**Background**

Packing lines, vacuum clamps, drying cabinets and load locks need a steady rough vacuum close to the machine. Users want one self-contained unit that they can stand on the floor beside it, wire up and pipe in. The product is a motor-driven, single-stage rotary vane vacuum pump. The maker builds industrial pumps in small batches.

**Goals**

- Swept flow of at least 85 m³/h on a 50 Hz supply.
- End pressure of 1 mbar or lower at the closed inlet.
- Continuous running at any inlet pressure, in rooms from 12 to 40 °C.
- Handles air, inert gas and the water vapour given off by damp goods.
- When the pump stops, nothing flows back into the user's vessel.
- The exhaust may open into the work hall, so it must carry no visible mist.
- Filters, any lubricant and the vanes can be renewed without taking off the motor.

**Constraints**

- Volume: 1,200 a year.
- Envelope: 800 mm long, 450 mm wide and 330 mm high at most.
- Mass: 85 kg at most, ready to run. It is lifted by a single hook.
- Supply: three-phase, 400 V, 50 Hz. The motor is a stock IEC type of 3 kW at most.
- Inlet: G1 1/4 female thread, with the pipe coming from above.
- Exhaust: G1 1/4 female thread.
- No finger may reach a moving part from outside (ISO 13857).
- There is no dedicated machining line, and final fitting is done by hand at a bench. Close running fits must not depend on a long chain of tight tolerances.

# The design

## What the targets ask of the stage

A four-pole motor turns at 1,430 rpm, so 85 m³/h needs 0.99 L a turn. I take a 130 mm bore, a 110 mm rotor and 166 mm length. The largest cell is about 2,310 mm² after the vane's thickness: 2,310 × 166 × 3 = 1.15 L a turn, or 98.7 m³/h.

The discharge side may reach 0.5 bar over the air when its filters clog. Adiabatic compression then takes at worst 0.43 × 150,000 Pa × 0.0274 m³/s = 1.8 kW. A 3 kW motor leaves 1.2 kW for friction, valve losses and the fan.

The same 1.5 bar on the rotor gives 0.15 × 110 × 166 = 2.7 kN, shared by two bearings.

## Fitting it into 800 × 450 × 330

| Choice | Taken | Alternative | Why it loses |
|---|---|---|---|
| Sealing | Oil | Dry graphite vanes | Usually stop near 100 mbar |
| Drive | Direct, four-pole | Direct, two-pole | A stage scaled to 85 m³/h has 17 m/s at the vane tips, against 11 m/s |
| | | Belt, motor beside the stage | 197 + 164 = 361 mm wide, leaving 89 mm for a separator |
| Oil separator | Beside motor and stage | On top | 112 mm left above the stage, and it blocks the inlet pipe |
| | | In line | 89 mm of length left |
| Vane slots | Offset 25 mm from the axis | Radial | With the same 44 mm core they are 33 mm deep, too shallow for a 45 mm vane |
| Oil supply | Pressure difference from separator to stage | Gear pump | Another driven part on the shaft |

Motor, coupling, stage and fan therefore share one axis. The oil cooler is coiled round the coupling housing, using length that the coupling needs anyway.

## Holding a gap of 0.05 mm without a tolerance chain

The rotor sits 9.95 mm off the bore's centre and clears it by 0.05 mm between outlet and inlet. Bore, plates, bearings and journals cannot hold that by their own tolerances. The fitter sets the gap on a shim, tightens both end plates, reams two dowel holes through each plate into the cylinder and pins them. The gap then returns after a vane change, but cylinder and plates stay a matched set.

The rotor is 0.1 mm shorter than the cylinder. The vanes are 0.2 mm shorter, since laminate grows about 0.05 mm more than iron when hot.

## Vanes without springs

Three glass-epoxy vanes, 6 mm thick, are thrown out by rotation. Their stroke is 22 mm, and about 23 mm of the 45 mm stays in the slot. At 1.5 bar the exposed 21.5 mm bends at 0.15 × 21.5² / 2 / 6 = 6 MPa. A ring channel in each end plate joins the slot roots and keeps them full of oil.

## Valves at both ends of the stage

Gas leaves through four 14 mm holes under a reed with four fingers, 0.3 mm thick. The fingers roll onto a stop curved at 122 mm: 193,000 × 0.15 / 122 = 237 MPa.

At the inlet, an aluminium plate with an O-ring closes upward when the pump stops. Plate and ring weigh 0.11 N and the spring pushes 0.17 N. The difference over the 40 mm sealing circle is about 0.5 mbar. A stiffer spring would eat into the 1 mbar target.

For damp goods, a gas ballast valve admits air to a cell already cut off from the inlet, so that vapour leaves before it condenses. A cock shuts it for the lowest pressure.

## Getting the oil back

Large drops fall into the separator's sump. The gas then passes two exhaust filters rated 50 m³/h each, 100 against 98.7. Oil caught there returns through a thin line and a 0.8 mm restrictor. Sump oil goes through a spin-on filter and the cooler to both end plates.

## Pieces at 1,200 a year

| Pieces | Material | Process | What it asks of the shape |
|---|---|---|---|
| Cylinder, two end plates | Cast iron | Sand cast, machined; cylinder honed | Draft; one pattern serves both plates |
| Rotor | Steel C45 | Turned, slotted, ground | Slots open at both ends |
| Bearing sleeves | Bearing steel 100Cr6 | Turned, hardened, ground | Lead-in for the seal; only these rings need hardening |
| Vanes | G10 laminate | Milled | Plain faces, round tip |
| Separator | Aluminium A356 | Gravity die cast round a sand core | Even walls; core openings in the motor-side face closed by two plugs |
| Inlet parts, covers, coupling housing | Aluminium A356 | Gravity die cast, machined | Draft, stock on faces |
| Core plugs | Aluminium A380 | Pressure die cast, turned | Even walls |
| Valve plate | Aluminium 6061-T6 | Turned | Light |
| Fan, hood, valve guide | PA6-GF30 | Injection moulded | Draft, even walls |
| Reed | Stainless spring steel 301 | Laser cut, electropolished | Rounded finger roots |
| Reed stop, grille | Steel DC01 | Laser cut; stop bent | Flat blanks |
| Springs | Stainless steel 304 | Coiled | Closed ends |
| Gaskets | Aramid paper | Die cut | Plain outlines |
| Filter nipple | Free-cutting steel | Turned | Thread reliefs |
| Oil tubes | Copper | Sawn, bent | Straight ends for the nuts |

Motor, jaw coupling (60 N m for 20 N m), bearings, seals, filters, cooler, ballast valves, pressure switch, relief valve, fittings and screws are bought.

## Order of assembly

1. Screw reed and stop into the cylinder. Fit the motor-side plate, the rotor with its sleeves, the vanes and the far plate. Set the gap, ream and pin.
2. Add ballast valve, return line, inlet valve and inlet.
3. Add coupling, cooler, coupling housing, feed tube and motor.
4. Fit out the separator and bolt it to the cylinder.
5. Add hood, fan, grille, feet and oil filter. Fill, run in and test.

## Check against the brief

| Target | Verdict |
|---|---|
| 85 m³/h swept | Met: 98.7 |
| 1 mbar | To be tested; the inlet valve's opening pressure alone takes about half of it |
| Continuous running, 12 to 40 °C | To be tested; estimate 84 °C running temperature |
| Air, inert gas | Power and temperature to be tested, also with argon, which heats up more than air when compressed |
| Water vapour | Ballast valve fitted; capacity to be tested |
| No backflow | Check valve fitted; leak rate to be tested |
| No visible mist | To be tested; the filters' rating is only 1% above the full flow, and clogged filters open their bypass at 0.5 bar and mist then shows. A pressure switch ahead of the filters, wired to the user's lamp or control, calls for new ones in time; its setting is to be found by test |
| Service with motor in place | Met; the oil drains by a plug, its filter unscrews beside the motor, the exhaust filters come out behind their cover, and vanes come out through the far plate after grille, fan, hood and the nut of its oil line |
| 800 × 450 × 330 mm | Met: 711 × 406 × 296 |
| 85 kg | Met: about 73 kg, plus 2.2 kg of oil at most |
| Single hook | The M10 eye is pulled across its thread, where about half its 230 kg rating counts: 115 kg against 75 kg. The aluminium boss that holds it must be proved by a load test; hanging angle to be tested |
| 400 V, 3 kW | Motor rating met; power drawn to be tested |
| G1 1/4 ports, inlet from above | Met |
| Finger safety | Met: the grille's slots are 4 mm wide, with the fan's bolt over 5 mm behind, where 2 mm is asked. The coupling housing's 8 mm drain hole has the coupling 27 mm behind, where 5 mm is asked. The hood's slots toward the cylinder are 5.5 mm wide and have blades 15 mm behind, where 10 mm is asked; 10 mm square openings would ask 25 mm |
| Hand fitting | Met by shim and dowels for the radial gap; the end gap hangs on two lengths only, rotor and cylinder |

Other trade-offs:

- The exhaust line must have no shut-off, because the filter bypass cannot relieve it. A blocked line could still burst the separator, so a relief valve in its motor-side face, rated 120 m³/h against 98.7, opens at 0.8 bar; mist shows when it does. Before release a pressure test must show that the separator holds more than this valve lets build up.
- The exhaust filters need about 280 mm of free space in front of the separator's open end.
- The separator is the hardest casting, and needs risers and chills at its thick spots.

design.py (build123d, millimetres) builds the pieces and their assembly, and ends with product, the parts list, where each made piece names the folder of its shop programs. Its other words: bodies: what moves as one, the first standing still; joins: how the copies of a body hold; joints: a tree, each at 0 in the pose drawn; holds_by: the pair that keeps a setting, or hand, or load; stops: copies that meet at the end of a range; followers: pushed along until they touch; springs: their two ends; order: each copy with the way it comes from, and how far; show: about six seconds of the product at work; limbs: a latch, tab or flap that bends as part of its piece; yearly: how many are made in a year; spec: the ratings, loads, sizes and flows of such a product; fills: oil, gas, sand, potting or vacuum in a vessel, not drawn; tolerances: datums, sizes and fits that matter, by piece. Part 1 of 3:

FILE: design.py
"""Single-stage oil-lubricated rotary vane vacuum pump, 100 m3/h."""
from functools import cache
from math import acos, asin, cos, degrees, hypot, radians, sin, sqrt, tan

from build123d import *


def polar(r, angle, about=(0, 0)):
    return about[0] + r * cos(radians(angle)), about[1] + r * sin(radians(angle))


def corners(u, v, about=(0, 0)):
    return [(about[0] + i * u / 2, about[1] + j * v / 2) for i, j in ((1, 1), (-1, 1), (-1, -1), (1, -1))]


# Threads: major diameter, pitch
M5, M6, M8, M10, M54 = (5, 0.8), (6, 1), (8, 1.25), (10, 1.5), (54, 2)
G18, G12, G34, G114 = (9.73, 0.907), (20.96, 1.814), (26.44, 1.814), (41.91, 2.309)  # ISO 228 G1/8, G1/2, G3/4, G1 1/4
UNF34 = (19.05, 1.588)  # 3/4-16 UNF of the spin-on filter
DRAFT, DIE_DRAFT, STOCK, DIE_STOCK, BLEND, WASHER_T = 1, 2, 2, 1.5, 3, 1.6
GASKET, LEAD_IN, EDGE_BREAK = 1, 1.2, 0.3

# Along the shaft; angles count the way it turns, from the separator's side
AXIS_Z, MOTOR_Y, STAGE_Y, FOOT_H = 140, 70, 311, 20

# Pump stage
BORE, ROTOR_D, STAGE_L, RADIAL_GAP, END_GAP = 130, 110, 166, 0.05, 0.05
SEAL_ANGLE = 45  # where the rotor all but touches the bore
OIL_ANGLE = SEAL_ANGLE + 180
ECCENTRIC = (BORE - ROTOR_D) / 2 - RADIAL_GAP
CENTRE = polar(ECCENTRIC, OIL_ANGLE)
ROTOR_L = STAGE_L - 2 * END_GAP
VANES, VANE_T, VANE_H, SLOT_W, SLOT_OFFSET, SLOT_ROOT = 3, 6, 45, 6.12, 25, -2
VANE_L = STAGE_L - 0.2  # glass-epoxy grows 0.05 more than the iron when hot, and hardly swells
JOURNAL_D, SLEEVE_D, SLEEVE_BORE, SLEEVE_L = 30.03, 34.97, 30, 36  # the sleeve grows to 35 as it is shrunk on
SLEEVE_NOSE_D, SLEEVE_NOSE_L = 32, 3.5  # lead-in for a 35 mm lip seal, DIN 3760
SHAFT_D, DRIVE_END, KEY_W, KEY_H, KEY_L, KEY_SEAT, KEY_Z = 28, 163, 8, 7, 25, 4, 147
FAN_SEAT_D, FAN_TAPER, FAN_FLAT, FAN_END, END_TAP, CENTRE_HOLE = 24, 0.5, 9, 150, 20, 4  # the seat tapers like the moulded bore
JOURNAL_END = STAGE_L / 2 + SLEEVE_L

# Cylinder
BARREL_D, LOBE_R, LOBE_CIRCLE, LOBE_TAP = 164, 12, 84, 19
FINS = [(-70, 76), (-50, 95), (-28, -108), (15, -108), (36, -100)]  # place and tip
FIN_T = 5
PLATE_RING, DOWEL_D, DOWEL_L, DOWEL_CIRCLE, DOWEL_DEPTH = (135, 3), 6, 30, 76.5, 12
PLATE_SCREWS = [polar(LOBE_CIRCLE, a, CENTRE) for a in range(0, 360, 90)]
DOWELS = [polar(DOWEL_CIRCLE, SEAL_ANGLE + a, CENTRE) for a in (90, 270)]
PAD_Y, PORT_D, PORT_W, PORT_DEPTH, PORT_FROM, PORT_TO = 78, 46, 40, 8, 90, 160  # inlet port
CHEST_X, CHEST_Y, CHEST_H, CHEST_L, CHEST_R, CHEST_WALL = 74, 7, 58, 104, 9, 9  # valve chest
FLANGE_X, FLANGE_T, FLANGE_H, FLANGE_L, FLANGE_LEDGE = 104, 12, 148, 132, 53
FLANGE_SCREWS = corners(80, 126, (0, CENTRE[1]))
NECK_RING, NECK_ISLAND = (110, 2.5), (70, 116, 15)  # the O-ring round the chest, and the land inside its groove
OUTLET_D, OUTLET_Y, OUTLET_DEPTH, OUTLETS = 14, 22, 30, (-33, -11, 11, 33)
REED_T, REED_W, REED_Y, REED_SCREWS, REED_ROOT, REED_BACK = 0.3, 18, -11, (-33, 0, 33), 7, 7
REED_L, REED_SPAN = OUTLET_Y - REED_Y + REED_W / 2, 2 * OUTLETS[-1] + REED_W
STOP_T, STOP_FOOT, STOP_R, STOP_ANGLE, STOP_TIP = 2, REED_ROOT + 2, 120, 12, 6  # the fingers roll onto its curve at 240 MPa
REAR_FOOT_X, FOOT_D, FOOT_TAP = -50, 30, 22

# End plates
PLATE_T, HUB_D, HUB_H, SPIGOT_D, SPIGOT_H, HUB_TAP = 18, 96, 32, 60, 36, 17
BEARING_OD, BEARING_SEAT, BEARING_L, SEAL_OD, SEAL_W, SEAL_Z = 42, 41.98, 20, 52, 7, 28.5  # the seat is N6
CUP_OVERSIZE = 0.02  # a drawn cup takes its size from the seat
HUB_SCREWS = [polar(38.5, a) for a in range(0, 360, 90)]
OIL_Z, OIL_D, OIL_DEPTH, OIL_RIB_W, OIL_FACE, STUD_L, STUD_TAP = 24, 6, 71, 22, 91, 8, 9.5
OIL_RING, OIL_RING_W, OIL_RING_DEPTH, OIL_SLOT_W, OIL_SLOT_DEPTH = 30, 12, 5, 10, 1
CELL_HOLE_D, PORT_SEAT = 3, 18  # both holes lead into a cell that is shut off from the inlet
CELL_PORT, CELL_HOLE, CELL_PORT_DEPTH, CELL_PORT_Z = polar(62, 300), polar(59.5, 300), 12.5, PLATE_T - STOCK
BALLAST_ANGLE, BALLAST_FACE, BALLAST_HOLE, BALLAST_Z, BALLAST_D = 115, 80.5, 62, 10, 4
CHECK_L, COCK_L, COCK_STUD, COCK_SOCKET, COCK_NECK, COCK_H = 30, 39, 7, 7.5, 15.5, 25  # check valve and ball valve of the gas ballast

# Inlet
INLET_W, INLET_D, INLET_H, INLET_TAP, INLET_SCREWS = 78, 78, 42, 15, corners(60, 60)
CAP_SEAT, CAP_TOP, CAP_RINGS, CAP_ROOM, CAP_THREAD = 20, 28, ((67, 31), (55, 36)), 52, 20
CAP_H = CAP_RINGS[-1][1]
THROAT_D, SEAT_Z, CHAMBER_D, INLET_RING, SCREEN_D, SCREEN_T = 36, 38, 56, (64, 2.5), 56, 1
VALVE_D, VALVE_T, VALVE_RING, STEM_D, STEM_L, VALVE_LIFT = 46, 2.5, (38, 2), 4, 24, 10
VALVE_GROOVE = (VALVE_RING[0] + 0.5, VALVE_RING[1])  # stretches the ring, so that it stays on in the stream
GUIDE_D, GUIDE_SEAT, GUIDE_T, GUIDE_ROOM, GUIDE_HUB, GATE_FLAT = 59.8, 60, 3, 3.2, 7, 1
SPRING_PEG_H = 1.5  # centres the spring under the plate
GUIDE_H = SEAT_Z - VALVE_T - SPRING_PEG_H - VALVE_LIFT
VALVE_SPRING = dict(wire=0.5, outer=8.5, active_coils=28, free_length=37, fitted_length=SEAT_Z - VALVE_T - GUIDE_T)  # 1.5 times the plate's weight, so it opens at 0.5 mbar
GAUGE_X, GAUGE_Z = 41, 19  # plugged port for a gauge

# Separator: x from its parting plane, y from its motor-side face, z from the floor
SEP_X, SEP_HALF, SEP_L, SEP_TOP, SEP_BOTTOM, SUMP_Z, BEVEL, WALL = 204, 96, 380, 291, 17, 34, 13, 6
MOTOR_ROOM, POSTS = 134, (29, 357)
INNER_X = MOTOR_ROOM - SEP_X
GROOVES, GROOVE_Y, GROOVE_PITCH, GROOVE_W, GROOVE_TOP, GROOVE_DEPTH, SUMP_BEVEL = 13, 40, 25.5, 20, 107, 9, 20
PANEL_AT, PANEL_L, PANEL_H, PANEL_DEPTH = (190.5, 226.5), 325, 45, 1  # the sunk field in the outer wall
PLUGS, PLUG_D, PLUG_RIM, PLUG_L, PLUG_CUP, PLUG_Y = [(3, 236.5), (3, 155.5)], 63, 3, 21, 47, 3
PLUG_SEAT, PLUG_MOUTH = PLUG_D + 1, PLUG_Y + 0.2  # the seat's edge is broken from this height
PLUG_RING, PLUG_RELIEF, PLUG_RUN_OUT, PLUG_STOCK = (54, 2.5), 5.5, 5, 0.5
OIL_FILTER_AT, OIL_FILTER_Y, OIL_PAD, NIPPLE_L, NIPPLE_AF, NIPPLE_HEX, NIPPLE_BORE = (-19, 64), -5, (-62, 21, 104), 14, 24, 4, 12
OIL_PAD_BEVEL, OIL_PAD_R = 20, 9
SUMP_HOLE_AT, SUMP_HOLE_D, FEED_Y, FEED_X = (2, 55), 10, 28, INNER_X - 2
BOSS_X, BOSS_Z, BOSS_D, EYE_Y = -128, 267, 28, 193
SWITCH_X, SWITCH_Y = BOSS_X + 4, 86  # the pressure switch's port, ahead of the exhaust filters
RELIEF_AT, RELIEF_SEAT, RELIEF_BOSS, RELIEF_DEPTH = (60, 196), 38, 40, 20  # the relief valve's port
FOOT_AT, LUG_L, LUG_Z, NUT_ROOM = (81, 306), 54, 30, (24, 74)
NECK_X, DEMISTER = FLANGE_X - SEP_X, (CHEST_L + 6, CHEST_H + 6, 8)
DECK_Z, BULKHEAD_Y, BULKHEAD_T, BAFFLE_Z = 196, 118, 12, 112
MIST_Z, MIST_X, MIST_D, MIST_L, MIST_SEAT, MIST_WINDOW = 238, (-42, 42), 70, 242, 35, 74  # exhaust filters
MIST_RING, MIST_RING_Z, MIST_SPIGOT, MIST_GRIP, MIST_POCKET = (30, 3), -14, 20, 17, MIST_L + 8
FUNNEL_D, FUNNEL_ANGLE, RAIL_X, RAIL_W, RAIL_Z = 41, 20, 20, 5, MIST_Z - 30  # each filter slides on two rails into a funnel before its seat
BANJO_L, BANJO_ARM = 18, 24
RETURN_Y, RETURN_Z, RETURN_X = STAGE_Y - STAGE_L / 2 - CELL_PORT_Z - BANJO_L / 2, DECK_Z + 5, -SEP_HALF - 2
COVER_Y, COVER_T, COVER_TAP = SEP_L + GASKET, 12, 14
EXHAUST_W, EXHAUST_H, EXHAUST_BOSS, EXHAUST_L, EXHAUST_ROOM, EXHAUST_SPAN = 184, 88, 56, 30, 7, MIST_X[1] - MIST_X[0] + MIST_WINDOW
EXHAUST_CORNERS, EXHAUST_MIDDLE, TAB = corners(168, 72), [(0, 36), (0, -36)], 9
EXHAUST_SCREWS = EXHAUST_CORNERS + EXHAUST_MIDDLE
MIST_SPRING = dict(wire=2.5, outer=24, active_coils=4, free_length=34, fitted_length=COVER_Y + EXHAUST_ROOM - BULKHEAD_Y - MIST_POCKET)
MIST_PEG = MIST_SPRING["outer"] - 2 * MIST_SPRING["wire"] + 0.3  # grips the end coil
MIST_PEG_CORE = 11  # the pegs are hollow, so that they freeze with the wall
SERVICE_AT, SERVICE_W, SERVICE_H, SERVICE_L, SERVICE_WINDOW, SERVICE_SCREWS = (30, 76), 126, 100, 25, (92, 70), corners(110, 84)
SERVICE_T, SERVICE_WALL, SERVICE_BROW = 17, 10, 26
SERVICE_ROOM, SERVICE_ROOM_AT = (110, 59), (0, -5.5)
GLASS_AT, DRAIN_AT = (-41, 10), (-45, -22)
SERVICE_PORTS = [(GLASS_AT, G34, 33), (DRAIN_AT, G12, 27)]  # place, thread, seat of the sealing ring
FILL_AT, FILL_TILT, FILL_W, FILL_TAP, FILL_DEPTH = (20, 41, 32), 45, 40, 18, 37  # looks upward, its lip 22 above the oil

# Drive and cooling
BELL_L = STAGE_Y - STAGE_L / 2 - HUB_H - MOTOR_Y
MOTOR_FLANGE, MOTOR_SPIGOT, MOTOR_SCREWS = 160, 110, [polar(65, a) for a in range(45, 360, 90)]  # IEC B14 FT130
BELL_FLANGE, BELL_D, BELL_BORE, BELL_FLOOR, BELL_RECESS, LEG_W, LEG_L, FRONT_FOOT = 12, 112, 98, 10, 4, 32, 29, 15
STUD_SEAT, MOTOR_STUD_L, MOTOR_STUD_IN, WEEP_D, WEEP_Z = 17, 35, 13, 8, 40
COIL_BAR_W, COIL_BAR_T = 25, 8  # the cooler's mounting bar, clamped between leg and foot
LEG_END = AXIS_Z - FOOT_H - COIL_BAR_T
COUPLING_D, COUPLING_HUB, COUPLING_GAP, MOTOR_SHAFT = 55, 30, 18, 60
HOOD_Y, HOOD_D, HOOD_L, HOOD_T, HOOD_LUG, HOOD_TAP = STAGE_Y + STAGE_L / 2 + HUB_H, 206, 50, 3, 10, 13
HOOD_SCREWS, GRILLE_T, GRILLE_SLOT, GRILLE_WEB = [polar(106, a) for a in range(30, 360, 120)], 1.5, (19, 4), 2  # slots too narrow for a fingertip
FAN_D, FAN_HUB, FAN_T, FAN_L = 194, 84, 2.5, FAN_END - JOURNAL_END + 0.5  # longer than its seat, so that the bolt clamps it
BLADES, BLADE_Z, BLADE_WIDTHS = 7, 11, ((36, 30), (FAN_D / 2 + 5, 66))  # radius and width at root and tip
BLADE_RISE, FAN_FILLET, SHUT_OFF = 18.6, 1.2, 5  # rise from trailing to leading edge, radius at the roots, lean of the edges
COIL_R, COIL_PITCH, COIL_FIN, LINE_R, TUBE_D, TUBE_WALL, SOCKET = 96, 21, 20, 102, 8, 1, 10
FITTING_L, TEE_ARM, FEED_BEND, RETURN_D, RETURN_BEND = 15, 18, 30, 4, 12  # every tube ends 24 straight or more, for its nut
TUBE_STOP, TEE_Y = TEE_ARM - SOCKET, STAGE_Y - STAGE_L / 2 - OIL_Z
FEED_ANGLE, TAIL_ANGLE = 360 - degrees(asin((AXIS_Z - OIL_FILTER_AT[1]) / LINE_R)), degrees(acos(COIL_R / LINE_R))
COIL_FROM, COIL_TO = FEED_ANGLE + TAIL_ANGLE, OIL_ANGLE + 4 * 360 - TAIL_ANGLE
COIL_L = COIL_PITCH * (COIL_TO - COIL_FROM) / 360
COIL_Y = TEE_Y - TUBE_STOP - TEE_ARM - COIL_L
LINK_L = 2 * (STAGE_Y - TEE_Y - TUBE_STOP)
FEED_LEGS = (COIL_Y - TUBE_STOP - FEED_Y, SEP_X + FEED_X - FITTING_L + SOCKET - polar(LINE_R, FEED_ANGLE)[0])
RETURN_FROM = Vector(CELL_PORT[0] + BANJO_ARM - SOCKET, RETURN_Y, AXIS_Z + CELL_PORT[1])
RETURN_LEGS = (SEP_X + RETURN_X - BANJO_L / 2 - RETURN_FROM.X, RETURN_Z - BANJO_ARM + SOCKET - RETURN_FROM.Z)

UP, DOWN = (Align.CENTER, Align.CENTER, Align.MIN), (Align.CENTER, Align.CENTER, Align.MAX)
CUT = Mode.SUBTRACT


def facing(way, at=(0, 0, 0), x=None):
    """A place whose z points along way."""
    return Plane(at, x_dir=x or ((0, 1, 0) if way[0] and not way[1] else (1, 0, 0) if not way[0] else (0, 0, 1)), z_dir=way).location


def hole(d, depth):
    Cylinder(d / 2, depth, align=DOWN, mode=CUT)


def tapped(thread, depth):
    hole(thread[0], depth)
    hole(round(thread[0] - thread[1], 1), depth + 3 * thread[1])


def led_in(d, depth):
    """A bore with a 30 degree chamfer at its mouth."""
    hole(d, depth)
    Cone(d / 2, d / 2 + LEAD_IN * tan(radians(30)), LEAD_IN, align=DOWN, mode=CUT)


def groove(ring):
    """Inner and outer radius and depth of the face groove for an O-ring (bore, cord)."""
    return ring[0] / 2, ring[0] / 2 + 1.35 * ring[1], 0.78 * ring[1]


def turned(*outline):
    with BuildPart() as body:
        with BuildSketch(Plane.XZ):
            Polygon(*outline, align=None)
        revolve(axis=Axis.Z)
    return body.part


def ring(inner, outer, z0, z1):
    return turned((inner, z0), (outer, z0), (outer, z1), (inner, z1))


def cone(d, z0, z1, draft=DIE_DRAFT):
    """A drafted boss, d across at z0."""
    return turned((0, z0), (d / 2, z0), (d / 2 - abs(z1 - z0) * tan(radians(draft)), z1), (0, z1))


def pad(plane, at, w, h, r, length, draft=0):
    """A block with round corners that rises from plane."""
    with BuildPart() as block:
        with BuildSketch(plane), Locations(at):
            RectangleRounded(w, h, r)
        extrude(amount=length, taper=draft)
    return block.part


def domed(shape, r=BLEND):
    """The shape with its top edges rounded."""
    with BuildPart() as body:
        add(shape)
        fillet(body.edges().group_by(Axis.Z)[-1], r)
    return body.part


# ---------------------------------------------------------------- pump stage: z along the shaft, y up

def cylinder_fin(height):
    with BuildPart() as fin:
        with BuildSketch():
            Rectangle(FIN_T + 2 * abs(height) * tan(radians(1.5)), STAGE_L - 1)
        extrude(amount=height, taper=1.5)
        fillet(fin.edges().filter_by(Axis.X).group_by(Axis.Z)[-(height > 0)], 10)
    return fin.part


def cylinder_body(stock):
    """The outside as cast, parted level with the bore's centre."""
    part_y = CENTRE[1]
    parting = Plane((0, part_y, 0), x_dir=(1, 0, 0), z_dir=(0, 1, 0))
    with BuildPart() as body:
        with BuildSketch() as section:
            with Locations(CENTRE):
                Circle(BARREL_D / 2)
                SlotCenterToCenter(2 * LOBE_CIRCLE, 2 * LOBE_R)
                SlotCenterPoint((0, -LOBE_CIRCLE / 2), (0, 0), 2 * LOBE_R)
            low, high = (CHEST_Y + s * (CHEST_H / 2 + CHEST_WALL) for s in (-1, 1))
            Polygon((0, low), (FLANGE_X - 2, low), (FLANGE_X - 1, part_y), (FLANGE_X - 2, high), (0, high), align=None)
            fillet([v for v in section.vertices() if abs((Vector(v) - Vector(CENTRE)).length - BARREL_D / 2) < 0.1], BLEND)
        extrude(amount=STAGE_L / 2 + 3 * stock, both=True)
        add([parting.location * Pos(x, 0) * cylinder_fin(tip - part_y) for x, tip in FINS])
        add(pad(parting, (0, 0), INLET_W + 6, INLET_W + 6, 12, PAD_Y + stock - part_y, 1.5))
        for way in (1, -1):
            add(pad(parting, (FLANGE_X - FLANGE_T / 2, 0), FLANGE_T + 3.6 * stock, FLANGE_L, 3, way * FLANGE_H / 2, DRAFT))
            add(pad(parting, (CENTRE[0], way * (STAGE_L / 2 - 15 + stock)), 2 * LOBE_R + 4, 36 + 2 * stock, 3, LOBE_CIRCLE + LOBE_R, 1.5))
        with Locations(parting.location * Pos(REAR_FOOT_X, 0)):
            add(cone(FOOT_D + 4, 0, FOOT_H - AXIS_Z - stock - part_y, 1.5))
        add(Part() + [pad(parting, (0, 0), 300, STAGE_L + 4 * stock, 5, way * 125, 1.1) for way in (1, -1)], mode=Mode.INTERSECT)
    return body.part


def inlet_port():
    """The cored passage, and the relief in the bore that keeps a cell open to it until the cell is largest."""
    with BuildPart() as port:
        with BuildSketch():
            with Locations(CENTRE):
                Circle(BORE / 2 + PORT_DEPTH)
            Polygon((0, 0), polar(BORE, PORT_FROM), polar(BORE, PORT_TO), align=None, mode=Mode.INTERSECT)
        extrude(amount=PORT_W / 2, both=True)
        with Locations(facing((0, 1, 0))):
            Cylinder(PORT_D / 2, PAD_Y + 25, align=UP)
    return port.part


def neck_outline(out):
    w, h, r = NECK_ISLAND
    return w + 2 * out, h + 2 * out, r + out


def make_cylinder():
    with BuildPart() as cylinder:
        add(cylinder_body(STOCK))
        with Locations((FLANGE_X, 0)):
            Box(400, 400, STAGE_L, align=(Align.MAX, Align.CENTER, Align.CENTER), mode=Mode.INTERSECT)
        with Locations((0, PAD_Y)):
            Box(INLET_W + 4, 20, INLET_W + 8, align=(Align.CENTER, Align.MIN, Align.CENTER), mode=CUT)
        with Locations((REAR_FOOT_X, FOOT_H - AXIS_Z)):
            Box(40, 20, 40, align=(Align.CENTER, Align.MAX, Align.CENTER), mode=CUT)
        with Locations(*[(FLANGE_X - FLANGE_T, CENTRE[1] + way * (FLANGE_LEDGE + 12)) for way in (1, -1)]):  # seats of the flange screws
            Box(8, 24, STAGE_L, align=(Align.MAX, Align.CENTER, Align.CENTER), mode=CUT)
        add(inlet_port(), mode=CUT)
        with Locations(CENTRE):
            Cylinder(BORE / 2, STAGE_L, mode=CUT)
        for way in (1, -1):
            end = way * STAGE_L / 2
            with Locations(*[facing((0, 0, way), (*p, end)) for p in PLATE_SCREWS]):
                tapped(M10, LOBE_TAP)
            with Locations(*[facing((0, 0, way), (*p, end)) for p in DOWELS]):
                hole(DOWEL_D, DOWEL_DEPTH + 1.5)
                hole(DOWEL_D - 0.2, DOWEL_DEPTH + 2)
        inner, outer, deep = groove(NECK_RING)
        with BuildSketch(Plane.YZ.offset(FLANGE_X)), Locations((CHEST_Y, 0)):
            RectangleRounded(*neck_outline(outer - inner))
            RectangleRounded(*NECK_ISLAND, mode=CUT)
        extrude(amount=-deep, mode=CUT)
        add(pad(Plane.YZ.offset(CHEST_X), (CHEST_Y, 0), CHEST_H, CHEST_L, CHEST_R, FLANGE_X - CHEST_X), mode=CUT)
        with Locations(Plane.YZ.offset(CHEST_X)):
            with Locations(*[(OUTLET_Y, z) for z in OUTLETS]):
                hole(OUTLET_D, OUTLET_DEPTH)
            with Locations(*[(REED_Y, z) for z in REED_SCREWS]):
                tapped(M5, 9)
        with Locations(*[facing((1, 0, 0), (FLANGE_X, y, z)) for z, y in FLANGE_SCREWS]):
            hole(9, FLANGE_T)
        with Locations(facing((0, 1, 0), (0, PAD_Y, 0))), Locations(*INLET_SCREWS):
            tapped(M6, INLET_TAP)
        with Locations(facing((0, -1, 0), (REAR_FOOT_X, FOOT_H - AXIS_Z, 0))):
            tapped(M8, FOOT_TAP)
    return cylinder.part


def plate_body():
    """As cast. Both end plates come from one pattern, which is symmetric about the line of the eccentricity."""
    with BuildPart() as body:
        with Locations(CENTRE):
            add(cone(BARREL_D + 1, -STOCK, PLATE_T))
        add(cone(HUB_D + 2, 0, HUB_H + STOCK))
        fillet(body.edges(Select.NEW), BLEND)
        with Locations(*PLATE_SCREWS):
            add(cone(2 * LOBE_R + 2, -STOCK, PLATE_T + 1 + STOCK))
        add(cone(SPIGOT_D + 2 * STOCK + 2, 0, SPIGOT_H + STOCK))
        reach = OIL_FACE + 2 * STOCK
        add(pad(Plane.XY.offset(-STOCK).rotated((0, 0, OIL_ANGLE)), (reach / 2, 0), reach, OIL_RIB_W, 3, HUB_H + 2 * STOCK, DIE_DRAFT))
    return body.part


def end_plate():
    inner, outer, deep = groove(PLATE_RING)
    with BuildPart() as plate:
        add(plate_body())
        with Locations(CENTRE):
            add(ring(inner, outer, 0, deep), mode=CUT)
        add(turned((0, 0), (2 * OIL_FACE, 0), (2 * OIL_FACE, HUB_H), (SPIGOT_D / 2, HUB_H), (SPIGOT_D / 2, SPIGOT_H), (0, SPIGOT_H)), mode=Mode.INTERSECT)
        with Locations((0, 0, PLATE_T + 1)), Locations(*PLATE_SCREWS):
            Cylinder(LOBE_R + 2, 4, align=UP, mode=CUT)
        with Locations((0, 0, SPIGOT_H)):
            led_in(SEAL_OD, SPIGOT_H - SEAL_Z)
        with Locations(facing((0, 0, -1))):
            led_in(BEARING_SEAT, SPIGOT_H)
        with Locations((0, 0, HUB_H)), Locations(*HUB_SCREWS):
            tapped(M8, HUB_TAP)
        with Locations((0, 0, PLATE_T + 1)), Locations(*PLATE_SCREWS):
            hole(11, PLATE_T + 1)
        with Locations((0, 0, PLATE_T + 1)), Locations(*DOWELS):
            hole(DOWEL_D, PLATE_T + 1)
        with Locations(facing((*polar(1, OIL_ANGLE), 0), (*polar(OIL_FACE, OIL_ANGLE), OIL_Z))):
            Box(60, 60, 6, align=UP, mode=CUT)
            tapped(G18, STUD_TAP)
            hole(OIL_D, OIL_DEPTH)
        add(ring(OIL_RING - OIL_RING_W / 2, OIL_RING + OIL_RING_W / 2, 0, OIL_RING_DEPTH), mode=CUT)  # joins the slots' roots and keeps them full of oil
        with BuildSketch(Plane.XY.rotated((0, 0, OIL_ANGLE))):  # leads oil from the bearing into that ring
            SlotCenterPoint((OIL_RING / 2, 0), (OIL_RING, 0), OIL_SLOT_W)
        extrude(amount=OIL_SLOT_DEPTH, mode=CUT)
    return plate.part


def make_drive_plate():
    """Its port takes the oil that comes back from the filters."""
    with BuildPart() as plate:
        add(end_plate())
        with Locations((*CELL_PORT, CELL_PORT_Z)):
            Cylinder(PORT_SEAT / 2, STOCK, align=UP, mode=CUT)
            hole(G18[0], STUD_TAP)
            hole(8.8, CELL_PORT_DEPTH)
        with Locations((*CELL_HOLE, PLATE_T)):
            hole(CELL_HOLE_D, PLATE_T)
    return plate.part


BALLAST_PORT = facing((*polar(1, BALLAST_ANGLE), 0), (*polar(BALLAST_FACE, BALLAST_ANGLE, CENTRE), BALLAST_Z))
BALLAST_CELL = polar(BALLAST_HOLE, BALLAST_ANGLE, CENTRE)


def make_fan_plate():
    """It is turned over about the line of the eccentricity. The port in its rim takes the gas ballast."""
    with BuildPart() as plate:
        add(end_plate())
        with Locations(BALLAST_PORT):
            Cylinder(PORT_SEAT / 2, 2 * STOCK, align=UP, mode=CUT)
            tapped(G18, STUD_TAP)
            hole(BALLAST_D, BALLAST_FACE - BALLAST_HOLE + STOCK)
        with Locations((*BALLAST_CELL, BALLAST_Z)):
            hole(CELL_HOLE_D, BALLAST_Z)
    return plate.part


def rotor_outline(end, d, taper=0):
    """Half section from the face of the drum to one end of the shaft."""
    r, z, root = JOURNAL_D / 2, ROTOR_L / 2, d / 2 + (end - 1 - JOURNAL_END) * tan(radians(taper))
    return [(ROTOR_D / 2, z), (r - 0.5, z), (r - 0.5, z + 3), (r, z + 3), (r, JOURNAL_END - 0.5), (r - 0.5, JOURNAL_END), (root, JOURNAL_END), (d / 2, end - 1), (d / 2 - 1, end), (0, end)]


def make_rotor():
    with BuildPart() as rotor:
        add(turned(*[(r, -z) for r, z in rotor_outline(FAN_END, FAN_SEAT_D, FAN_TAPER)][::-1], *rotor_outline(DRIVE_END, SHAFT_D)))
        with PolarLocations(0, VANES), Locations((SLOT_ROOT, SLOT_OFFSET)):
            Box(ROTOR_D, SLOT_W, STAGE_L, align=(Align.MIN, Align.CENTER, Align.CENTER), mode=CUT)
        with BuildSketch(Plane.ZX.offset(SHAFT_D / 2)), Locations((KEY_Z, 0)):  # DIN 6885 keyseat
            SlotOverall(KEY_L, KEY_W)
        extrude(amount=-KEY_SEAT, mode=CUT)
        with Locations((0, FAN_FLAT, -JOURNAL_END)):
            Box(FAN_SEAT_D, FAN_SEAT_D, FAN_END, align=(Align.CENTER, Align.MIN, Align.MAX), mode=CUT)
        with Locations(facing((0, 0, -1), (0, 0, -FAN_END))):
            tapped(M8, END_TAP)
        with Locations((0, 0, DRIVE_END)):
            Cone(0, CENTRE_HOLE * tan(radians(30)), CENTRE_HOLE, align=DOWN, mode=CUT)
    return rotor.part


def make_sleeve():
    a, b = SLEEVE_BORE / 2, SLEEVE_D / 2
    return turned((a + 0.5, 0), (b, 0), (b, SLEEVE_L - SLEEVE_NOSE_L), (SLEEVE_NOSE_D / 2, SLEEVE_L), (a, SLEEVE_L), (a, 0.5))


def make_vane():
    """The centre of the round tip lies on z. Both faces are plain, and seal in the slot."""
    with BuildPart() as vane:
        with BuildSketch():
            Rectangle(VANE_H - VANE_T / 2, VANE_T, align=(Align.MAX, Align.CENTER))
            Circle(VANE_T / 2)
        extrude(amount=VANE_L / 2, both=True)
    return vane.part


def vane_reach(angle):
    """How far along its slot the tip's centre lies when the vane bears on the bore."""
    u, v = polar(ECCENTRIC, OIL_ANGLE - angle)
    return u + sqrt((BORE / 2 - VANE_T / 2 - 0.01) ** 2 - (SLOT_OFFSET - v) ** 2)


def make_reed():
    with BuildPart() as reed:
        with BuildSketch() as flat:
            RectangleRounded(2 * REED_BACK, REED_SPAN, 2)
            with Locations(*[((REED_L - REED_BACK) / 2, z) for z in OUTLETS]):
                SlotOverall(REED_L + REED_BACK, REED_W)
            fillet([v for v in flat.vertices() if abs(v.X - REED_ROOT) < 0.1 and abs(v.Y) < OUTLETS[-1]], 1.5)
            with Locations(*[(0, z) for z in REED_SCREWS]):
                Circle(2.75, mode=CUT)
        extrude(amount=REED_T)
    return reed.part


def make_reed_stop():
    with BuildPart() as stop:
        with BuildSketch(Plane.XZ):
            with BuildLine():
                foot = Line((-REED_BACK, 0), (STOP_FOOT, 0))
                bend = JernArc(foot @ 1, foot % 1, STOP_R + STOP_T, STOP_ANGLE)
                tip = PolarLine(bend @ 1, STOP_TIP, STOP_ANGLE)
                edge = PolarLine(tip @ 1, STOP_T, STOP_ANGLE + 90)
                back = PolarLine(edge @ 1, tip.length, STOP_ANGLE + 180)
                inner = JernArc(back @ 1, back % 1, STOP_R, -STOP_ANGLE)
                Polyline(inner @ 1, (-REED_BACK, STOP_T), foot @ 0)
            make_face()
        extrude(amount=REED_SPAN / 2, both=True)
        with Locations(*[(0, z, STOP_T) for z in REED_SCREWS]):
            hole(5.5, STOP_T)
    return stop.part


# ---------------------------------------------------------------- inlet: z up

def inlet_housing_body(stock=0):
    with BuildPart() as body:
        add(cone(INLET_D, -stock, INLET_H + stock))
        for angle in range(45, 360, 90):  # a pair of ribs beside each screw
            for side in (-6, 6):
                add(pad(Plane.XY.offset(-stock).rotated((0, 0, angle)), (INLET_D / 2, side), 11, 5, 2, INLET_H + 2 * stock, DRAFT))
        add(pad(Plane.XY.offset(-stock), (GAUGE_X - 3, 0), 10, 24, 2, INLET_H - 8 + stock, DRAFT))
    return body.part


def make_inlet_housing():
    inner, outer, deep = groove(INLET_RING)
    with BuildPart() as housing:
        add(inlet_housing_body())
        add(turned((0, 0), (GUIDE_SEAT / 2, 0), (GUIDE_SEAT / 2, GUIDE_ROOM), (CHAMBER_D / 2, GUIDE_ROOM), (CHAMBER_D / 2, SEAT_Z), (THROAT_D / 2, SEAT_Z),
                   (THROAT_D / 2, INLET_H - SCREEN_T), (SCREEN_D / 2 + 0.2, INLET_H - SCREEN_T), (SCREEN_D / 2 + 0.2, INLET_H), (0, INLET_H)), mode=CUT)
        add(ring(inner, outer, 0, deep), mode=CUT)
        add(ring(inner, outer, INLET_H - deep, INLET_H), mode=CUT)
        with Locations(facing((1, 0, 0), (GAUGE_X, 0, GAUGE_Z))):
            Box(30, 2 * INLET_H, 5, align=UP, mode=CUT)
            hole(G18[0], GAUGE_X - CHAMBER_D / 2 + 2)
    return housing.part


def inlet_flange_body(stock=0):
    with BuildPart() as body:
        add(pad(Plane.XY.offset(-stock), (0, 0), INLET_W, INLET_W, 8, CAP_TOP + stock, DIE_DRAFT))
        chamfer(body.edges().group_by(Axis.Z)[-1], 3)
        for d, top in CAP_RINGS:
            add(cone(d, CAP_TOP, top + stock * (top == CAP_H), 20))
        for x, y in INLET_SCREWS:
            add(pad(Plane.XY.offset(CAP_SEAT), (x * 1.3, y * 1.3), 36, 36, 9, CAP_TOP, -DIE_DRAFT), mode=CUT)
        add(domed(cone(CAP_ROOM + 0.3 * stock, -stock, CAP_H - CAP_THREAD, 8), 2), mode=CUT)
    return body.part


def make_inlet_flange():
    with BuildPart() as flange:
        add(inlet_flange_body())
        with Locations((0, 0, CAP_H)):
            hole(G114[0], CAP_H)  # G1 1/4 inlet
        with Locations((0, 0, CAP_SEAT)), Locations(*INLET_SCREWS):
            hole(6.6, CAP_SEAT)
    return flange.part


def make_valve_plate():
    inner, outer, deep = groove(VALVE_GROOVE)
    r, peg, end = STEM_D / 2 - 0.05, -VALVE_T - SPRING_PEG_H, -VALVE_T - STEM_L
    return turned((0, 0), (inner, 0), (inner, -deep), (outer, -deep), (outer, 0), (VALVE_D / 2, 0), (VALVE_D / 2, -VALVE_T),
                  (GUIDE_HUB / 2, -VALVE_T), (GUIDE_HUB / 2, peg), (r, peg), (r, end + 0.5), (r - 0.5, end), (0, end))


def make_valve_guide():
    with BuildPart() as guide:
        with BuildSketch():
            Circle(GUIDE_D / 2)
            Circle(GUIDE_D / 2 - 4, mode=CUT)
            Circle(VALVE_SPRING["outer"] / 2 + 2)
            with PolarLocations(GUIDE_D / 4, 3):
                Rectangle(GUIDE_D / 2 - 4, 4)
            with Locations((GUIDE_D / 2, 0)):  # a flat keeps the gate's vestige off the seat
                Rectangle(2 * GATE_FLAT, GUIDE_D, mode=CUT)
        extrude(amount=GUIDE_T)
        add(cone(GUIDE_HUB, GUIDE_T, GUIDE_H, DRAFT))
        add(cone(STEM_D + 0.15, GUIDE_H, 0, -0.5), mode=CUT)
    return guide.part


def make_spring(sizes):
    return ring(sizes["outer"] / 2 - sizes["wire"], sizes["outer"] / 2, 0, sizes["fitted_length"])


# ---------------------------------------------------------------- separator: parted at x = 0

def along_y(outline, y0, y1, r=0):
    """A prism of the outline (x, z)."""
    with BuildPart() as prism:
        with BuildSketch(Plane.XZ.offset(-y0)) as section:
            Polygon(*outline, align=None)
            if r:
                fillet(section.vertices(), r)
        extrude(amount=y0 - y1)
    return prism.part


def both_ways(outline, r, reach=SEP_HALF + 1):
    """The outline (y, z), drafted both ways from the parting."""
    with BuildPart() as body:
        with BuildSketch(Plane.YZ) as side:
            Polygon(*outline, align=None)
            fillet(side.vertices(), r)
        extrude(amount=reach, taper=DRAFT)
        mirror(about=Plane.YZ)
    return body.part


def block(x, y, z, r=4):
    with BuildPart() as body:
        with Locations((x[0], y[0], z[0])):
            Box(x[1] - x[0], y[1] - y[0], z[1] - z[0], align=(Align.MIN,) * 3)
        fillet(body.edges(), r)
    return body.part


def separator_section(inset, outer):
    """Seen along the shaft: bevelled on top, and hollowed on the inner side to clear the motor."""
    half, top, bevel = SEP_HALF - inset, SEP_TOP - inset * 1.3, BEVEL + 2 - inset / 2
    with BuildPart() as prism:
        with BuildSketch(Plane.XZ.offset(20)):
            Polygon((-half, -20), *outer, (half, top - bevel + 1), (half - bevel - 4, top + 5), (bevel + 4 - half, top + 5), (-half, top - bevel + 1), align=None)
            with Locations((-SEP_X, AXIS_Z)):
                Circle(MOTOR_ROOM + inset, mode=CUT)
                Rectangle(2 * (MOTOR_ROOM + inset), 2 * AXIS_Z + 60, align=(Align.CENTER, Align.MAX), mode=CUT)
        extrude(amount=-SEP_L - 40)
    return prism.part


@cache
def separator_body(stock):
    """The outside as cast."""
    floor, low, high = SEP_HALF - GROOVE_DEPTH, SEP_BOTTOM, SEP_TOP
    with BuildPart() as body:
        add(both_ways([(-1, low), (POSTS[0], low), (POSTS[0], SUMP_Z), (POSTS[1], SUMP_Z), (POSTS[1], low), (SEP_L + 1 + 1.3 * stock, low),
                       (SEP_L + 1 + 1.3 * stock, high), (BEVEL - 1, high), (-1, high - BEVEL + 1)], 3.5))
        add(separator_section(0, [(SEP_HALF, -20)]), mode=Mode.INTERSECT)
        fillet([e for e in body.edges() if e.center().X > SEP_HALF - 0.1 and e.center().Y < 2 and e.length > 100], 2.5)
        grooves = [pad(Plane.YZ.offset(SEP_HALF + 0.5), (GROOVE_Y + k * GROOVE_PITCH, GROOVE_TOP / 2), GROOVE_W, GROOVE_TOP, 1.5, -30, DRAFT) for k in range(GROOVES)]
        sump = along_y([(0, SUMP_Z - 2), (floor - SUMP_BEVEL - 2, SUMP_Z - 2), (floor, SUMP_Z + SUMP_BEVEL), (floor, high), (0, high)], 0, SEP_L)
        add(Part() + grooves - sump, mode=CUT)
        add(pad(Plane.YZ.offset(SEP_HALF + 0.5), (FOOT_AT[1], sum((LUG_Z, NUT_ROOM[1])) / 2 - 4), NUT_ROOM[0], NUT_ROOM[1] - LUG_Z + 8, 3, -29, DRAFT), mode=CUT)
        add(pad(Plane.YZ, (FOOT_AT[1], (FOOT_H + LUG_Z + 6) / 2), LUG_L + 2, LUG_Z - FOOT_H + 9 + 2 * stock, 2, SEP_HALF - 0.3, DRAFT))
        add(pad(Plane.YZ.offset(SEP_HALF), (FOOT_AT[1], LUG_Z + 6.8), NUT_ROOM[0] - 3, 14, 2, FOOT_AT[0] - 11 - SEP_HALF, 0.5), mode=CUT)  # seat of the foot's nut
        add(pad(Plane.YZ.offset(SEP_HALF), PANEL_AT, PANEL_L, PANEL_H, 2, -PANEL_DEPTH, 20), mode=CUT)
        x0, x1, top = OIL_PAD
        with BuildPart():  # the oil filter's pad
            for reach in (x0 - 2, x1 + 2):
                add(pad(Plane.YZ, ((OIL_FILTER_Y - stock + 9) / 2, (top + low + 1) / 2), 9 - OIL_FILTER_Y + stock + 2, top - low - 1, 2.5, reach, DRAFT))
            add(along_y([(x0, 0), (x1, 0), (x1, top + 1), (x0 + OIL_PAD_BEVEL, top + 1), (x0, top + 1 - OIL_PAD_BEVEL)], -20, 20, OIL_PAD_R), mode=Mode.INTERSECT)
        add(pad(Plane.YZ, (SEP_L + stock - 12, MIST_Z - EXHAUST_H / 2 + 10), 26, 32, 3, 1 - SEP_HALF, DRAFT))  # land for the exhaust cover's inner corner
        inward = Plane.YZ.offset(INNER_X + 4)
        add(pad(inward, (STAGE_Y, AXIS_Z + CENTRE[1]), FLANGE_L + 4, FLANGE_H + 4, 8, NECK_X - stock - INNER_X - 4, DIE_DRAFT))
        for x, y, z, d in ((BOSS_X - stock, EYE_Y, BOSS_Z, BOSS_D + 3), (SWITCH_X - stock, SWITCH_Y, BOSS_Z, BOSS_D), (RETURN_X - stock, RETURN_Y, RETURN_Z, 22), (FEED_X - stock, FEED_Y, OIL_FILTER_AT[1], 22)):
            with Locations(facing((-1, 0, 0), (INNER_X + 4, y, z))):
                add(cone(d, 0, INNER_X + 4 - x))
    return body.part


@cache
def separator_room():
    """The core: sump, lower chamber, riser and filter chamber, with their openings."""
    wall, front, back = SEP_HALF - WALL, WALL + 1, SEP_L - 8
    lower, floor = wall - GROOVE_DEPTH, SUMP_Z + WALL + 1
    neck, nx, nz = (STAGE_Y, AXIS_Z + CHEST_Y), *OIL_FILTER_AT
    with BuildPart() as room:
        add(both_ways([(front, floor), (back, floor), (back, SEP_TOP - WALL - 1), (BEVEL + 4, SEP_TOP - WALL - 1), (front, SEP_TOP - BEVEL - 4)], 6))
        add(separator_section(WALL, [(lower - SUMP_BEVEL - 55, -20), (lower, floor + SUMP_BEVEL - 5), (lower, GROOVE_TOP + 5), (wall, GROOVE_TOP + 14)]), mode=Mode.INTERSECT)
        add(block((NECK_X + 12, 0), (STAGE_Y - FLANGE_L / 2 + 6, back - 2), (AXIS_Z + CENTRE[1] - FLANGE_H / 2 + 6, DECK_Z - 2), 8))
        add(block((WALL, FOOT_AT[0] - 26), (FOOT_AT[1] - LUG_L / 2 + WALL, FOOT_AT[1] + LUG_L / 2 - WALL), (FOOT_H + WALL, floor + 10), 5))  # cores out the foot's lug
        far, out = SEP_L + 20, SEP_HALF + 20
        add(block((-out, out), (BULKHEAD_Y - BULKHEAD_T, far), (DECK_Z - WALL, DECK_Z), 2.5), mode=CUT)
        add(block((-out, out), (BULKHEAD_Y - BULKHEAD_T, BULKHEAD_Y), (DECK_Z - 5.5, SEP_TOP), 2.5), mode=CUT)
        add(block((-WALL / 2, WALL / 2), (STAGE_Y - CHEST_L / 2 - 10, far), (BAFFLE_Z, DECK_Z - 1), 2.5), mode=CUT)
        add(block((FOOT_AT[0] - 20, out), (FOOT_AT[1] - NUT_ROOM[0] / 2 - WALL, FOOT_AT[1] + NUT_ROOM[0] / 2 + WALL), (0, NUT_ROOM[1] + WALL), 8), mode=CUT)
        add(block((-out, nx + 14), (-10, FEED_Y + 11), (nz - 13, nz + 13), 9), mode=CUT)
        bosses = [((0, 1, 0), (x, 0, z), PLUG_D + 6, PLUG_L + 1) for x, z in PLUGS]
        bosses += [((0, -1, 0), (x, SEP_L, MIST_Z + z), 20, 25) for x, z in EXHAUST_CORNERS]
        bosses += [((0, -1, 0), (SERVICE_AT[0] + x, SEP_L, SERVICE_AT[1] + z), 16, 25) for x, z in SERVICE_SCREWS]
        bosses += [((1, 0, 0), (NECK_X, STAGE_Y + y, AXIS_Z + z), 22, 28) for y, z in FLANGE_SCREWS]
        bosses += [((1, 0, 0), (RETURN_X, RETURN_Y, RETURN_Z), 20, 24)]
        bosses += [((0, 1, 0), (RELIEF_AT[0], 0, RELIEF_AT[1]), RELIEF_BOSS, RELIEF_DEPTH)]
        bosses += [((0, -1, 0), (x, BULKHEAD_Y - 1, MIST_Z), MIST_SEAT + 14, MIST_SPIGOT - 1) for x in MIST_X]
        add([facing(way, at) * cone(d, 0, length) for way, at, d, length in bosses], mode=CUT)
        for x, z in PLUGS:
            with Locations(facing((0, 1, 0), (x, -20, z))):
                Cylinder(M54[0] / 2 - 3, PLUG_L + 24, align=UP)
        with Locations(*[facing((0, 1, 0), (x, BULKHEAD_Y, MIST_Z)) for x in MIST_X]):
            Cylinder(MIST_SEAT / 2 - 2, MIST_SPIGOT + 2, align=DOWN)
            add(cone(FUNNEL_D, 0, -MIST_SPIGOT + 2, FUNNEL_ANGLE))
        end = Plane.XZ.offset(-far)
        add(pad(end, (0, MIST_Z), EXHAUST_SPAN, MIST_WINDOW, MIST_WINDOW / 2 - 1, 50))
        for span in ((MIST_Z + EXHAUST_MIDDLE[0][1] - TAB, SEP_TOP), (DECK_Z - 5, MIST_Z + EXHAUST_MIDDLE[1][1] + TAB)):
            add(block((-TAB, TAB), (SEP_L - 22, SEP_L + 8), span), mode=CUT)
        for x in [x + way * RAIL_X for x in MIST_X for way in (1, -1)]:
            add(block((x - RAIL_W / 2, x + RAIL_W / 2), (BULKHEAD_Y + 30, SEP_L + 8), (DECK_Z - 4, RAIL_Z), 2.4), mode=CUT)
        add(pad(end, SERVICE_AT, *SERVICE_WINDOW, 14, 32))
        add(pad(Plane.YZ.offset(NECK_X - 20), neck, CHEST_L, CHEST_H, CHEST_R, 40))
    return room.part


def make_separator():
    nx, nz = OIL_FILTER_AT
    with BuildPart() as housing:
        add(separator_body(DIE_STOCK))
        add(separator_room(), mode=CUT)
        for way, at, size in separator_faces():
            with Locations(facing(way, at)):
                Box(*size, 12, align=UP, mode=CUT)
        add(pad(Plane.YZ.offset(NECK_X), (STAGE_Y, AXIS_Z + CHEST_Y), *DEMISTER[:2], CHEST_R + 3, DEMISTER[2]), mode=CUT)
        with Locations(*[facing((0, -1, 0), (x, PLUG_Y, z)) for x, z in PLUGS]):
            add(turned((0, 0), (PLUG_SEAT / 2, 0), (PLUG_SEAT / 2, PLUG_MOUTH), (PLUG_SEAT / 2 + 2, PLUG_MOUTH + 2), (0, PLUG_MOUTH + 2)), mode=CUT)
            hole(2 * groove(PLUG_RING)[1], groove(PLUG_RING)[2])
            hole(M54[0] + 1, PLUG_RELIEF)
            hole(M54[0], PLUG_L)
        with Locations(facing((0, -1, 0), (RELIEF_AT[0], PLUG_Y, RELIEF_AT[1]))):
            Cylinder(RELIEF_SEAT / 2, 6, align=UP, mode=CUT)
            hole(G34[0], RELIEF_DEPTH)
        with Locations(*[facing((0, 1, 0), (x, BULKHEAD_Y, MIST_Z)) for x in MIST_X]):
            hole(MIST_SEAT, MIST_SPIGOT)
        with Locations(facing((0, -1, 0), (nx, OIL_FILTER_Y, nz))):
            hole(UNF34[0], NIPPLE_L + 2)
            hole(17.5, NIPPLE_L + 7)
            hole(NIPPLE_BORE, FEED_Y - OIL_FILTER_Y + 3)
        with Locations(facing((0, -1, 0), (SUMP_HOLE_AT[0], OIL_FILTER_Y, SUMP_HOLE_AT[1]))):
            hole(SUMP_HOLE_D, 16)
        for at, depth in (((FEED_X, FEED_Y, nz), nx - FEED_X), ((RETURN_X, RETURN_Y, RETURN_Z), 28), ((SWITCH_X, SWITCH_Y, BOSS_Z), 40)):
            with Locations(facing((-1, 0, 0), at)):
                tapped(G18, STUD_TAP)
                hole(OIL_D, depth)
        with Locations(facing((-1, 0, 0), (BOSS_X, EYE_Y, BOSS_Z))):
            tapped(M10, 20)
        with Locations(*[facing((-1, 0, 0), (NECK_X, STAGE_Y + y, AXIS_Z + z)) for y, z in FLANGE_SCREWS]):
            tapped(M8, 18)
        with Locations(*[facing((0, 1, 0), (x, SEP_L, z)) for x, z in COVER_SCREWS]):
            tapped(M6, COVER_TAP)
        with Locations((*FOOT_AT, LUG_Z)):
            hole(9, LUG_Z)
    return housing.part


def separator_faces():
    """The milled faces: the way each looks, its middle, its size."""
    return [((0, 1, 0), (0, SEP_L, AXIS_Z), (300, 340)),
            ((0, -1, 0), (sum(OIL_PAD[:2]) / 2, OIL_FILTER_Y, OIL_FILTER_AT[1]), (100, 100)),
            ((-1, 0, 0), (NECK_X, STAGE_Y, AXIS_Z + CENTRE[1]), (FLANGE_L + 20, FLANGE_H + 20)),
            ((-1, 0, 0), (BOSS_X, EYE_Y, BOSS_Z), (44, 44)),
            ((-1, 0, 0), (SWITCH_X, SWITCH_Y, BOSS_Z), (44, 44)),
            ((-1, 0, 0), (RETURN_X, RETURN_Y, RETURN_Z), (44, 44)),
            ((-1, 0, 0), (FEED_X, FEED_Y, OIL_FILTER_AT[1]), (44, 44)),
            ((0, 0, -1), (FOOT_AT[0] - 45, FOOT_AT[1], FOOT_H), (140, LUG_L + 10))]


COVER_SCREWS = [(x, MIST_Z + z) for x, z in EXHAUST_SCREWS] + [(SERVICE_AT[0] + x, SERVICE_AT[1] + z) for x, z in SERVICE_SCREWS]


def core_plug_body(stock=0):
    """A cup with two lugs for the key; z = 0 is the underside of its rim."""
    floor, r = PLUG_RIM - PLUG_L + 3, PLUG_CUP / 2
    with BuildPart() as plug:
        add(cone(PLUG_D, PLUG_RIM, -stock, 0.5))
        add(cone(M54[0] + 4 * stock, 0, PLUG_RIM - PLUG_L, 3 * stock))
        add(turned((0, floor), (r - 1, floor), (r, PLUG_RIM), (0, PLUG_RIM)), mode=CUT)
        fillet([e for e in plug.edges().filter_by(GeomType.CIRCLE) if e.radius < r + 1], 4)
        add(cone(24, floor - 1, floor + 1.5, 10))
        for way in (1, -1):
            add(pad(Plane.XY.offset(floor - 1), (0, way * (r - 3)), 8, 10, 2.5, -floor, DIE_DRAFT))
    return plug.part


def make_core_plug():
    """Its thread and the face for the O-ring are turned."""
    with BuildPart() as plug:
        add(core_plug_body())
        chamfer(plug.edges().group_by(Axis.Z)[0], LEAD_IN)
    return plug.part


def exhaust_cover_body(stock=0):
    with BuildPart() as cover:
        add(pad(Plane.XY.offset(-stock), (0, 0), EXHAUST_W, EXHAUST_H, 8, COVER_T + stock, DIE_DRAFT))
        add(cone(EXHAUST_BOSS, COVER_T - 1, EXHAUST_L + stock))
        fillet(cover.edges(Select.NEW), BLEND)
        add(domed(pad(Plane.XY.offset(-stock), (0, 0), EXHAUST_SPAN - 2, MIST_WINDOW - 2, MIST_WINDOW / 2 - 3, EXHAUST_ROOM + stock, 5)), mode=CUT)
        for way in (1, -1):  # lands of the middle screws
            add(pad(Plane.XY.offset(-stock), (0, way * (MIST_WINDOW / 2 - 3)), 2 * TAB, 14, 4, EXHAUST_ROOM + stock + 1, -DIE_DRAFT))
        with Locations(*[(x, 0) for x in MIST_X]):  # spring pegs
            add(turned((0, 0), (MIST_PEG / 2 - 1, 0), (MIST_PEG / 2 + 1, 3), (MIST_PEG / 2 + 1.2, EXHAUST_ROOM), (0, EXHAUST_ROOM)))
            add(domed(cone(MIST_PEG_CORE, 0, EXHAUST_ROOM, 5), 1.5), mode=CUT)
    return cover.part


def make_exhaust_cover():
    with BuildPart() as cover:
        add(exhaust_cover_body())
        with Locations(*[(x, 0) for x in MIST_X]):
            add(ring(MIST_PEG / 2, MIST_PEG / 2 + 2, 0, EXHAUST_ROOM), mode=CUT)
        with Locations((0, 0, EXHAUST_L)):
            hole(G114[0], EXHAUST_L)  # G1 1/4 exhaust
        with Locations((0, 0, COVER_T)), Locations(*EXHAUST_SCREWS):
            hole(6.6, COVER_T)
    return cover.part


FILL = Location(FILL_AT, (-FILL_TILT, 0, 0))

def service_cover_body(stock=0):
    under, (x, y, z) = Plane.XY.offset(-stock), FILL_AT
    with BuildPart() as cover:
        add(pad(under, (0, 0), SERVICE_W, SERVICE_H, 8, SERVICE_L + 1 + stock, DIE_DRAFT))
        with BuildSketch(Plane.YZ):  # the brow slopes down to the flange
            Polygon((SERVICE_BROW - 3, SERVICE_L + 3), (SERVICE_BROW + SERVICE_L - SERVICE_T, SERVICE_T), (SERVICE_H, SERVICE_T), (SERVICE_H, SERVICE_L + 3), align=None)
        extrude(amount=SERVICE_W, both=True, mode=CUT)
        for u, v in SERVICE_SCREWS[2:]:  # pockets of the lower screws
            add(pad(Plane.XY.offset(SERVICE_T), (u * 1.2, v * 1.2), 36, 30, 6.5, SERVICE_L, -DIE_DRAFT), mode=CUT)
        with BuildPart():  # the filler's boss
            add(pad(under, (x, y - 8), FILL_W + 2, FILL_W + 4, 6, z + 12 + stock, DIE_DRAFT))
            with Locations(FILL * Pos(0, 0, stock)):
                Box(2 * FILL_W, 2 * FILL_W, FILL_W, align=UP, mode=CUT)
        add(domed(pad(under, SERVICE_ROOM_AT, *SERVICE_ROOM, 12, SERVICE_L - SERVICE_WALL + stock, DIE_DRAFT), 2), mode=CUT)
    return cover.part


def make_service_cover():
    with BuildPart() as cover:
        add(service_cover_body())
        for at, thread, seat in SERVICE_PORTS:
            with Locations((*at, SERVICE_L)):
                Cylinder(seat / 2, 2, align=UP, mode=CUT)
                hole(thread[0], SERVICE_WALL + 4)
        with Locations(FILL):
            hole(G34[0], FILL_TAP)
            hole(round(G34[0] - G34[1], 1), FILL_DEPTH)
        with Locations((0, 0, SERVICE_T)), Locations(*SERVICE_SCREWS):
            hole(6.6, SERVICE_T)
    return cover.part


EXHAUST_WINDOW = [(way * x, way * (MIST_WINDOW / 2 - drop), r) for way in (1, -1) for x, drop, r in (
    (EXHAUST_SPAN / 2, 0, MIST_WINDOW / 2 - 1), (TAB, 0, 2), (TAB, TAB + 1, 4), (-TAB, TAB + 1, 4), (-TAB, 0, 2), (-EXHAUST_SPAN / 2, 0, MIST_WINDOW / 2 - 1))]
GASKETS = {  # outline, the window's corners with their radii, screws, their holes
    "exhaust": ((EXHAUST_W, EXHAUST_H), EXHAUST_WINDOW, EXHAUST_SCREWS, 6.6),
    "service": ((SERVICE_W, SERVICE_H), [(*p, 14) for p in corners(*SERVICE_WINDOW)], SERVICE_SCREWS, 6.6)}


def make_gasket(name):
    outline, window, screws, d = GASKETS[name]
    with BuildPart() as gasket:
        with BuildSketch():
            RectangleRounded(*outline, 8)
            with BuildLine():
                FilletPolyline(*[(x, y) for x, y, r in window], radius=[r for x, y, r in window], close=True)
            make_face(mode=CUT)
            with Locations(*screws):
                Circle(d / 2, mode=CUT)
        extrude(amount=GASKET)
    return gasket.part


def make_nipple():
    """3/4-16 UNF at both ends; z = 0 sits on the separator."""
    r = UNF34[0] / 2
    with BuildPart() as nipple:
        with BuildSketch():
            RegularPolygon(NIPPLE_AF / 2, 6, major_radius=False)
        extrude(amount=NIPPLE_HEX)
        for root, way in ((0, -1), (NIPPLE_HEX, 1)):
            add(turned(*[(x, root + way * z) for x, z in ((0, 0), (r - 1.2, 0), (r - 1.2, 3), (r, 3), (r, NIPPLE_L - 1.2), (r - 1.2, NIPPLE_L), (0, NIPPLE_L))]))
        Cylinder(NIPPLE_BORE / 2, 4 * NIPPLE_L, mode=CUT)
    return nipple.part
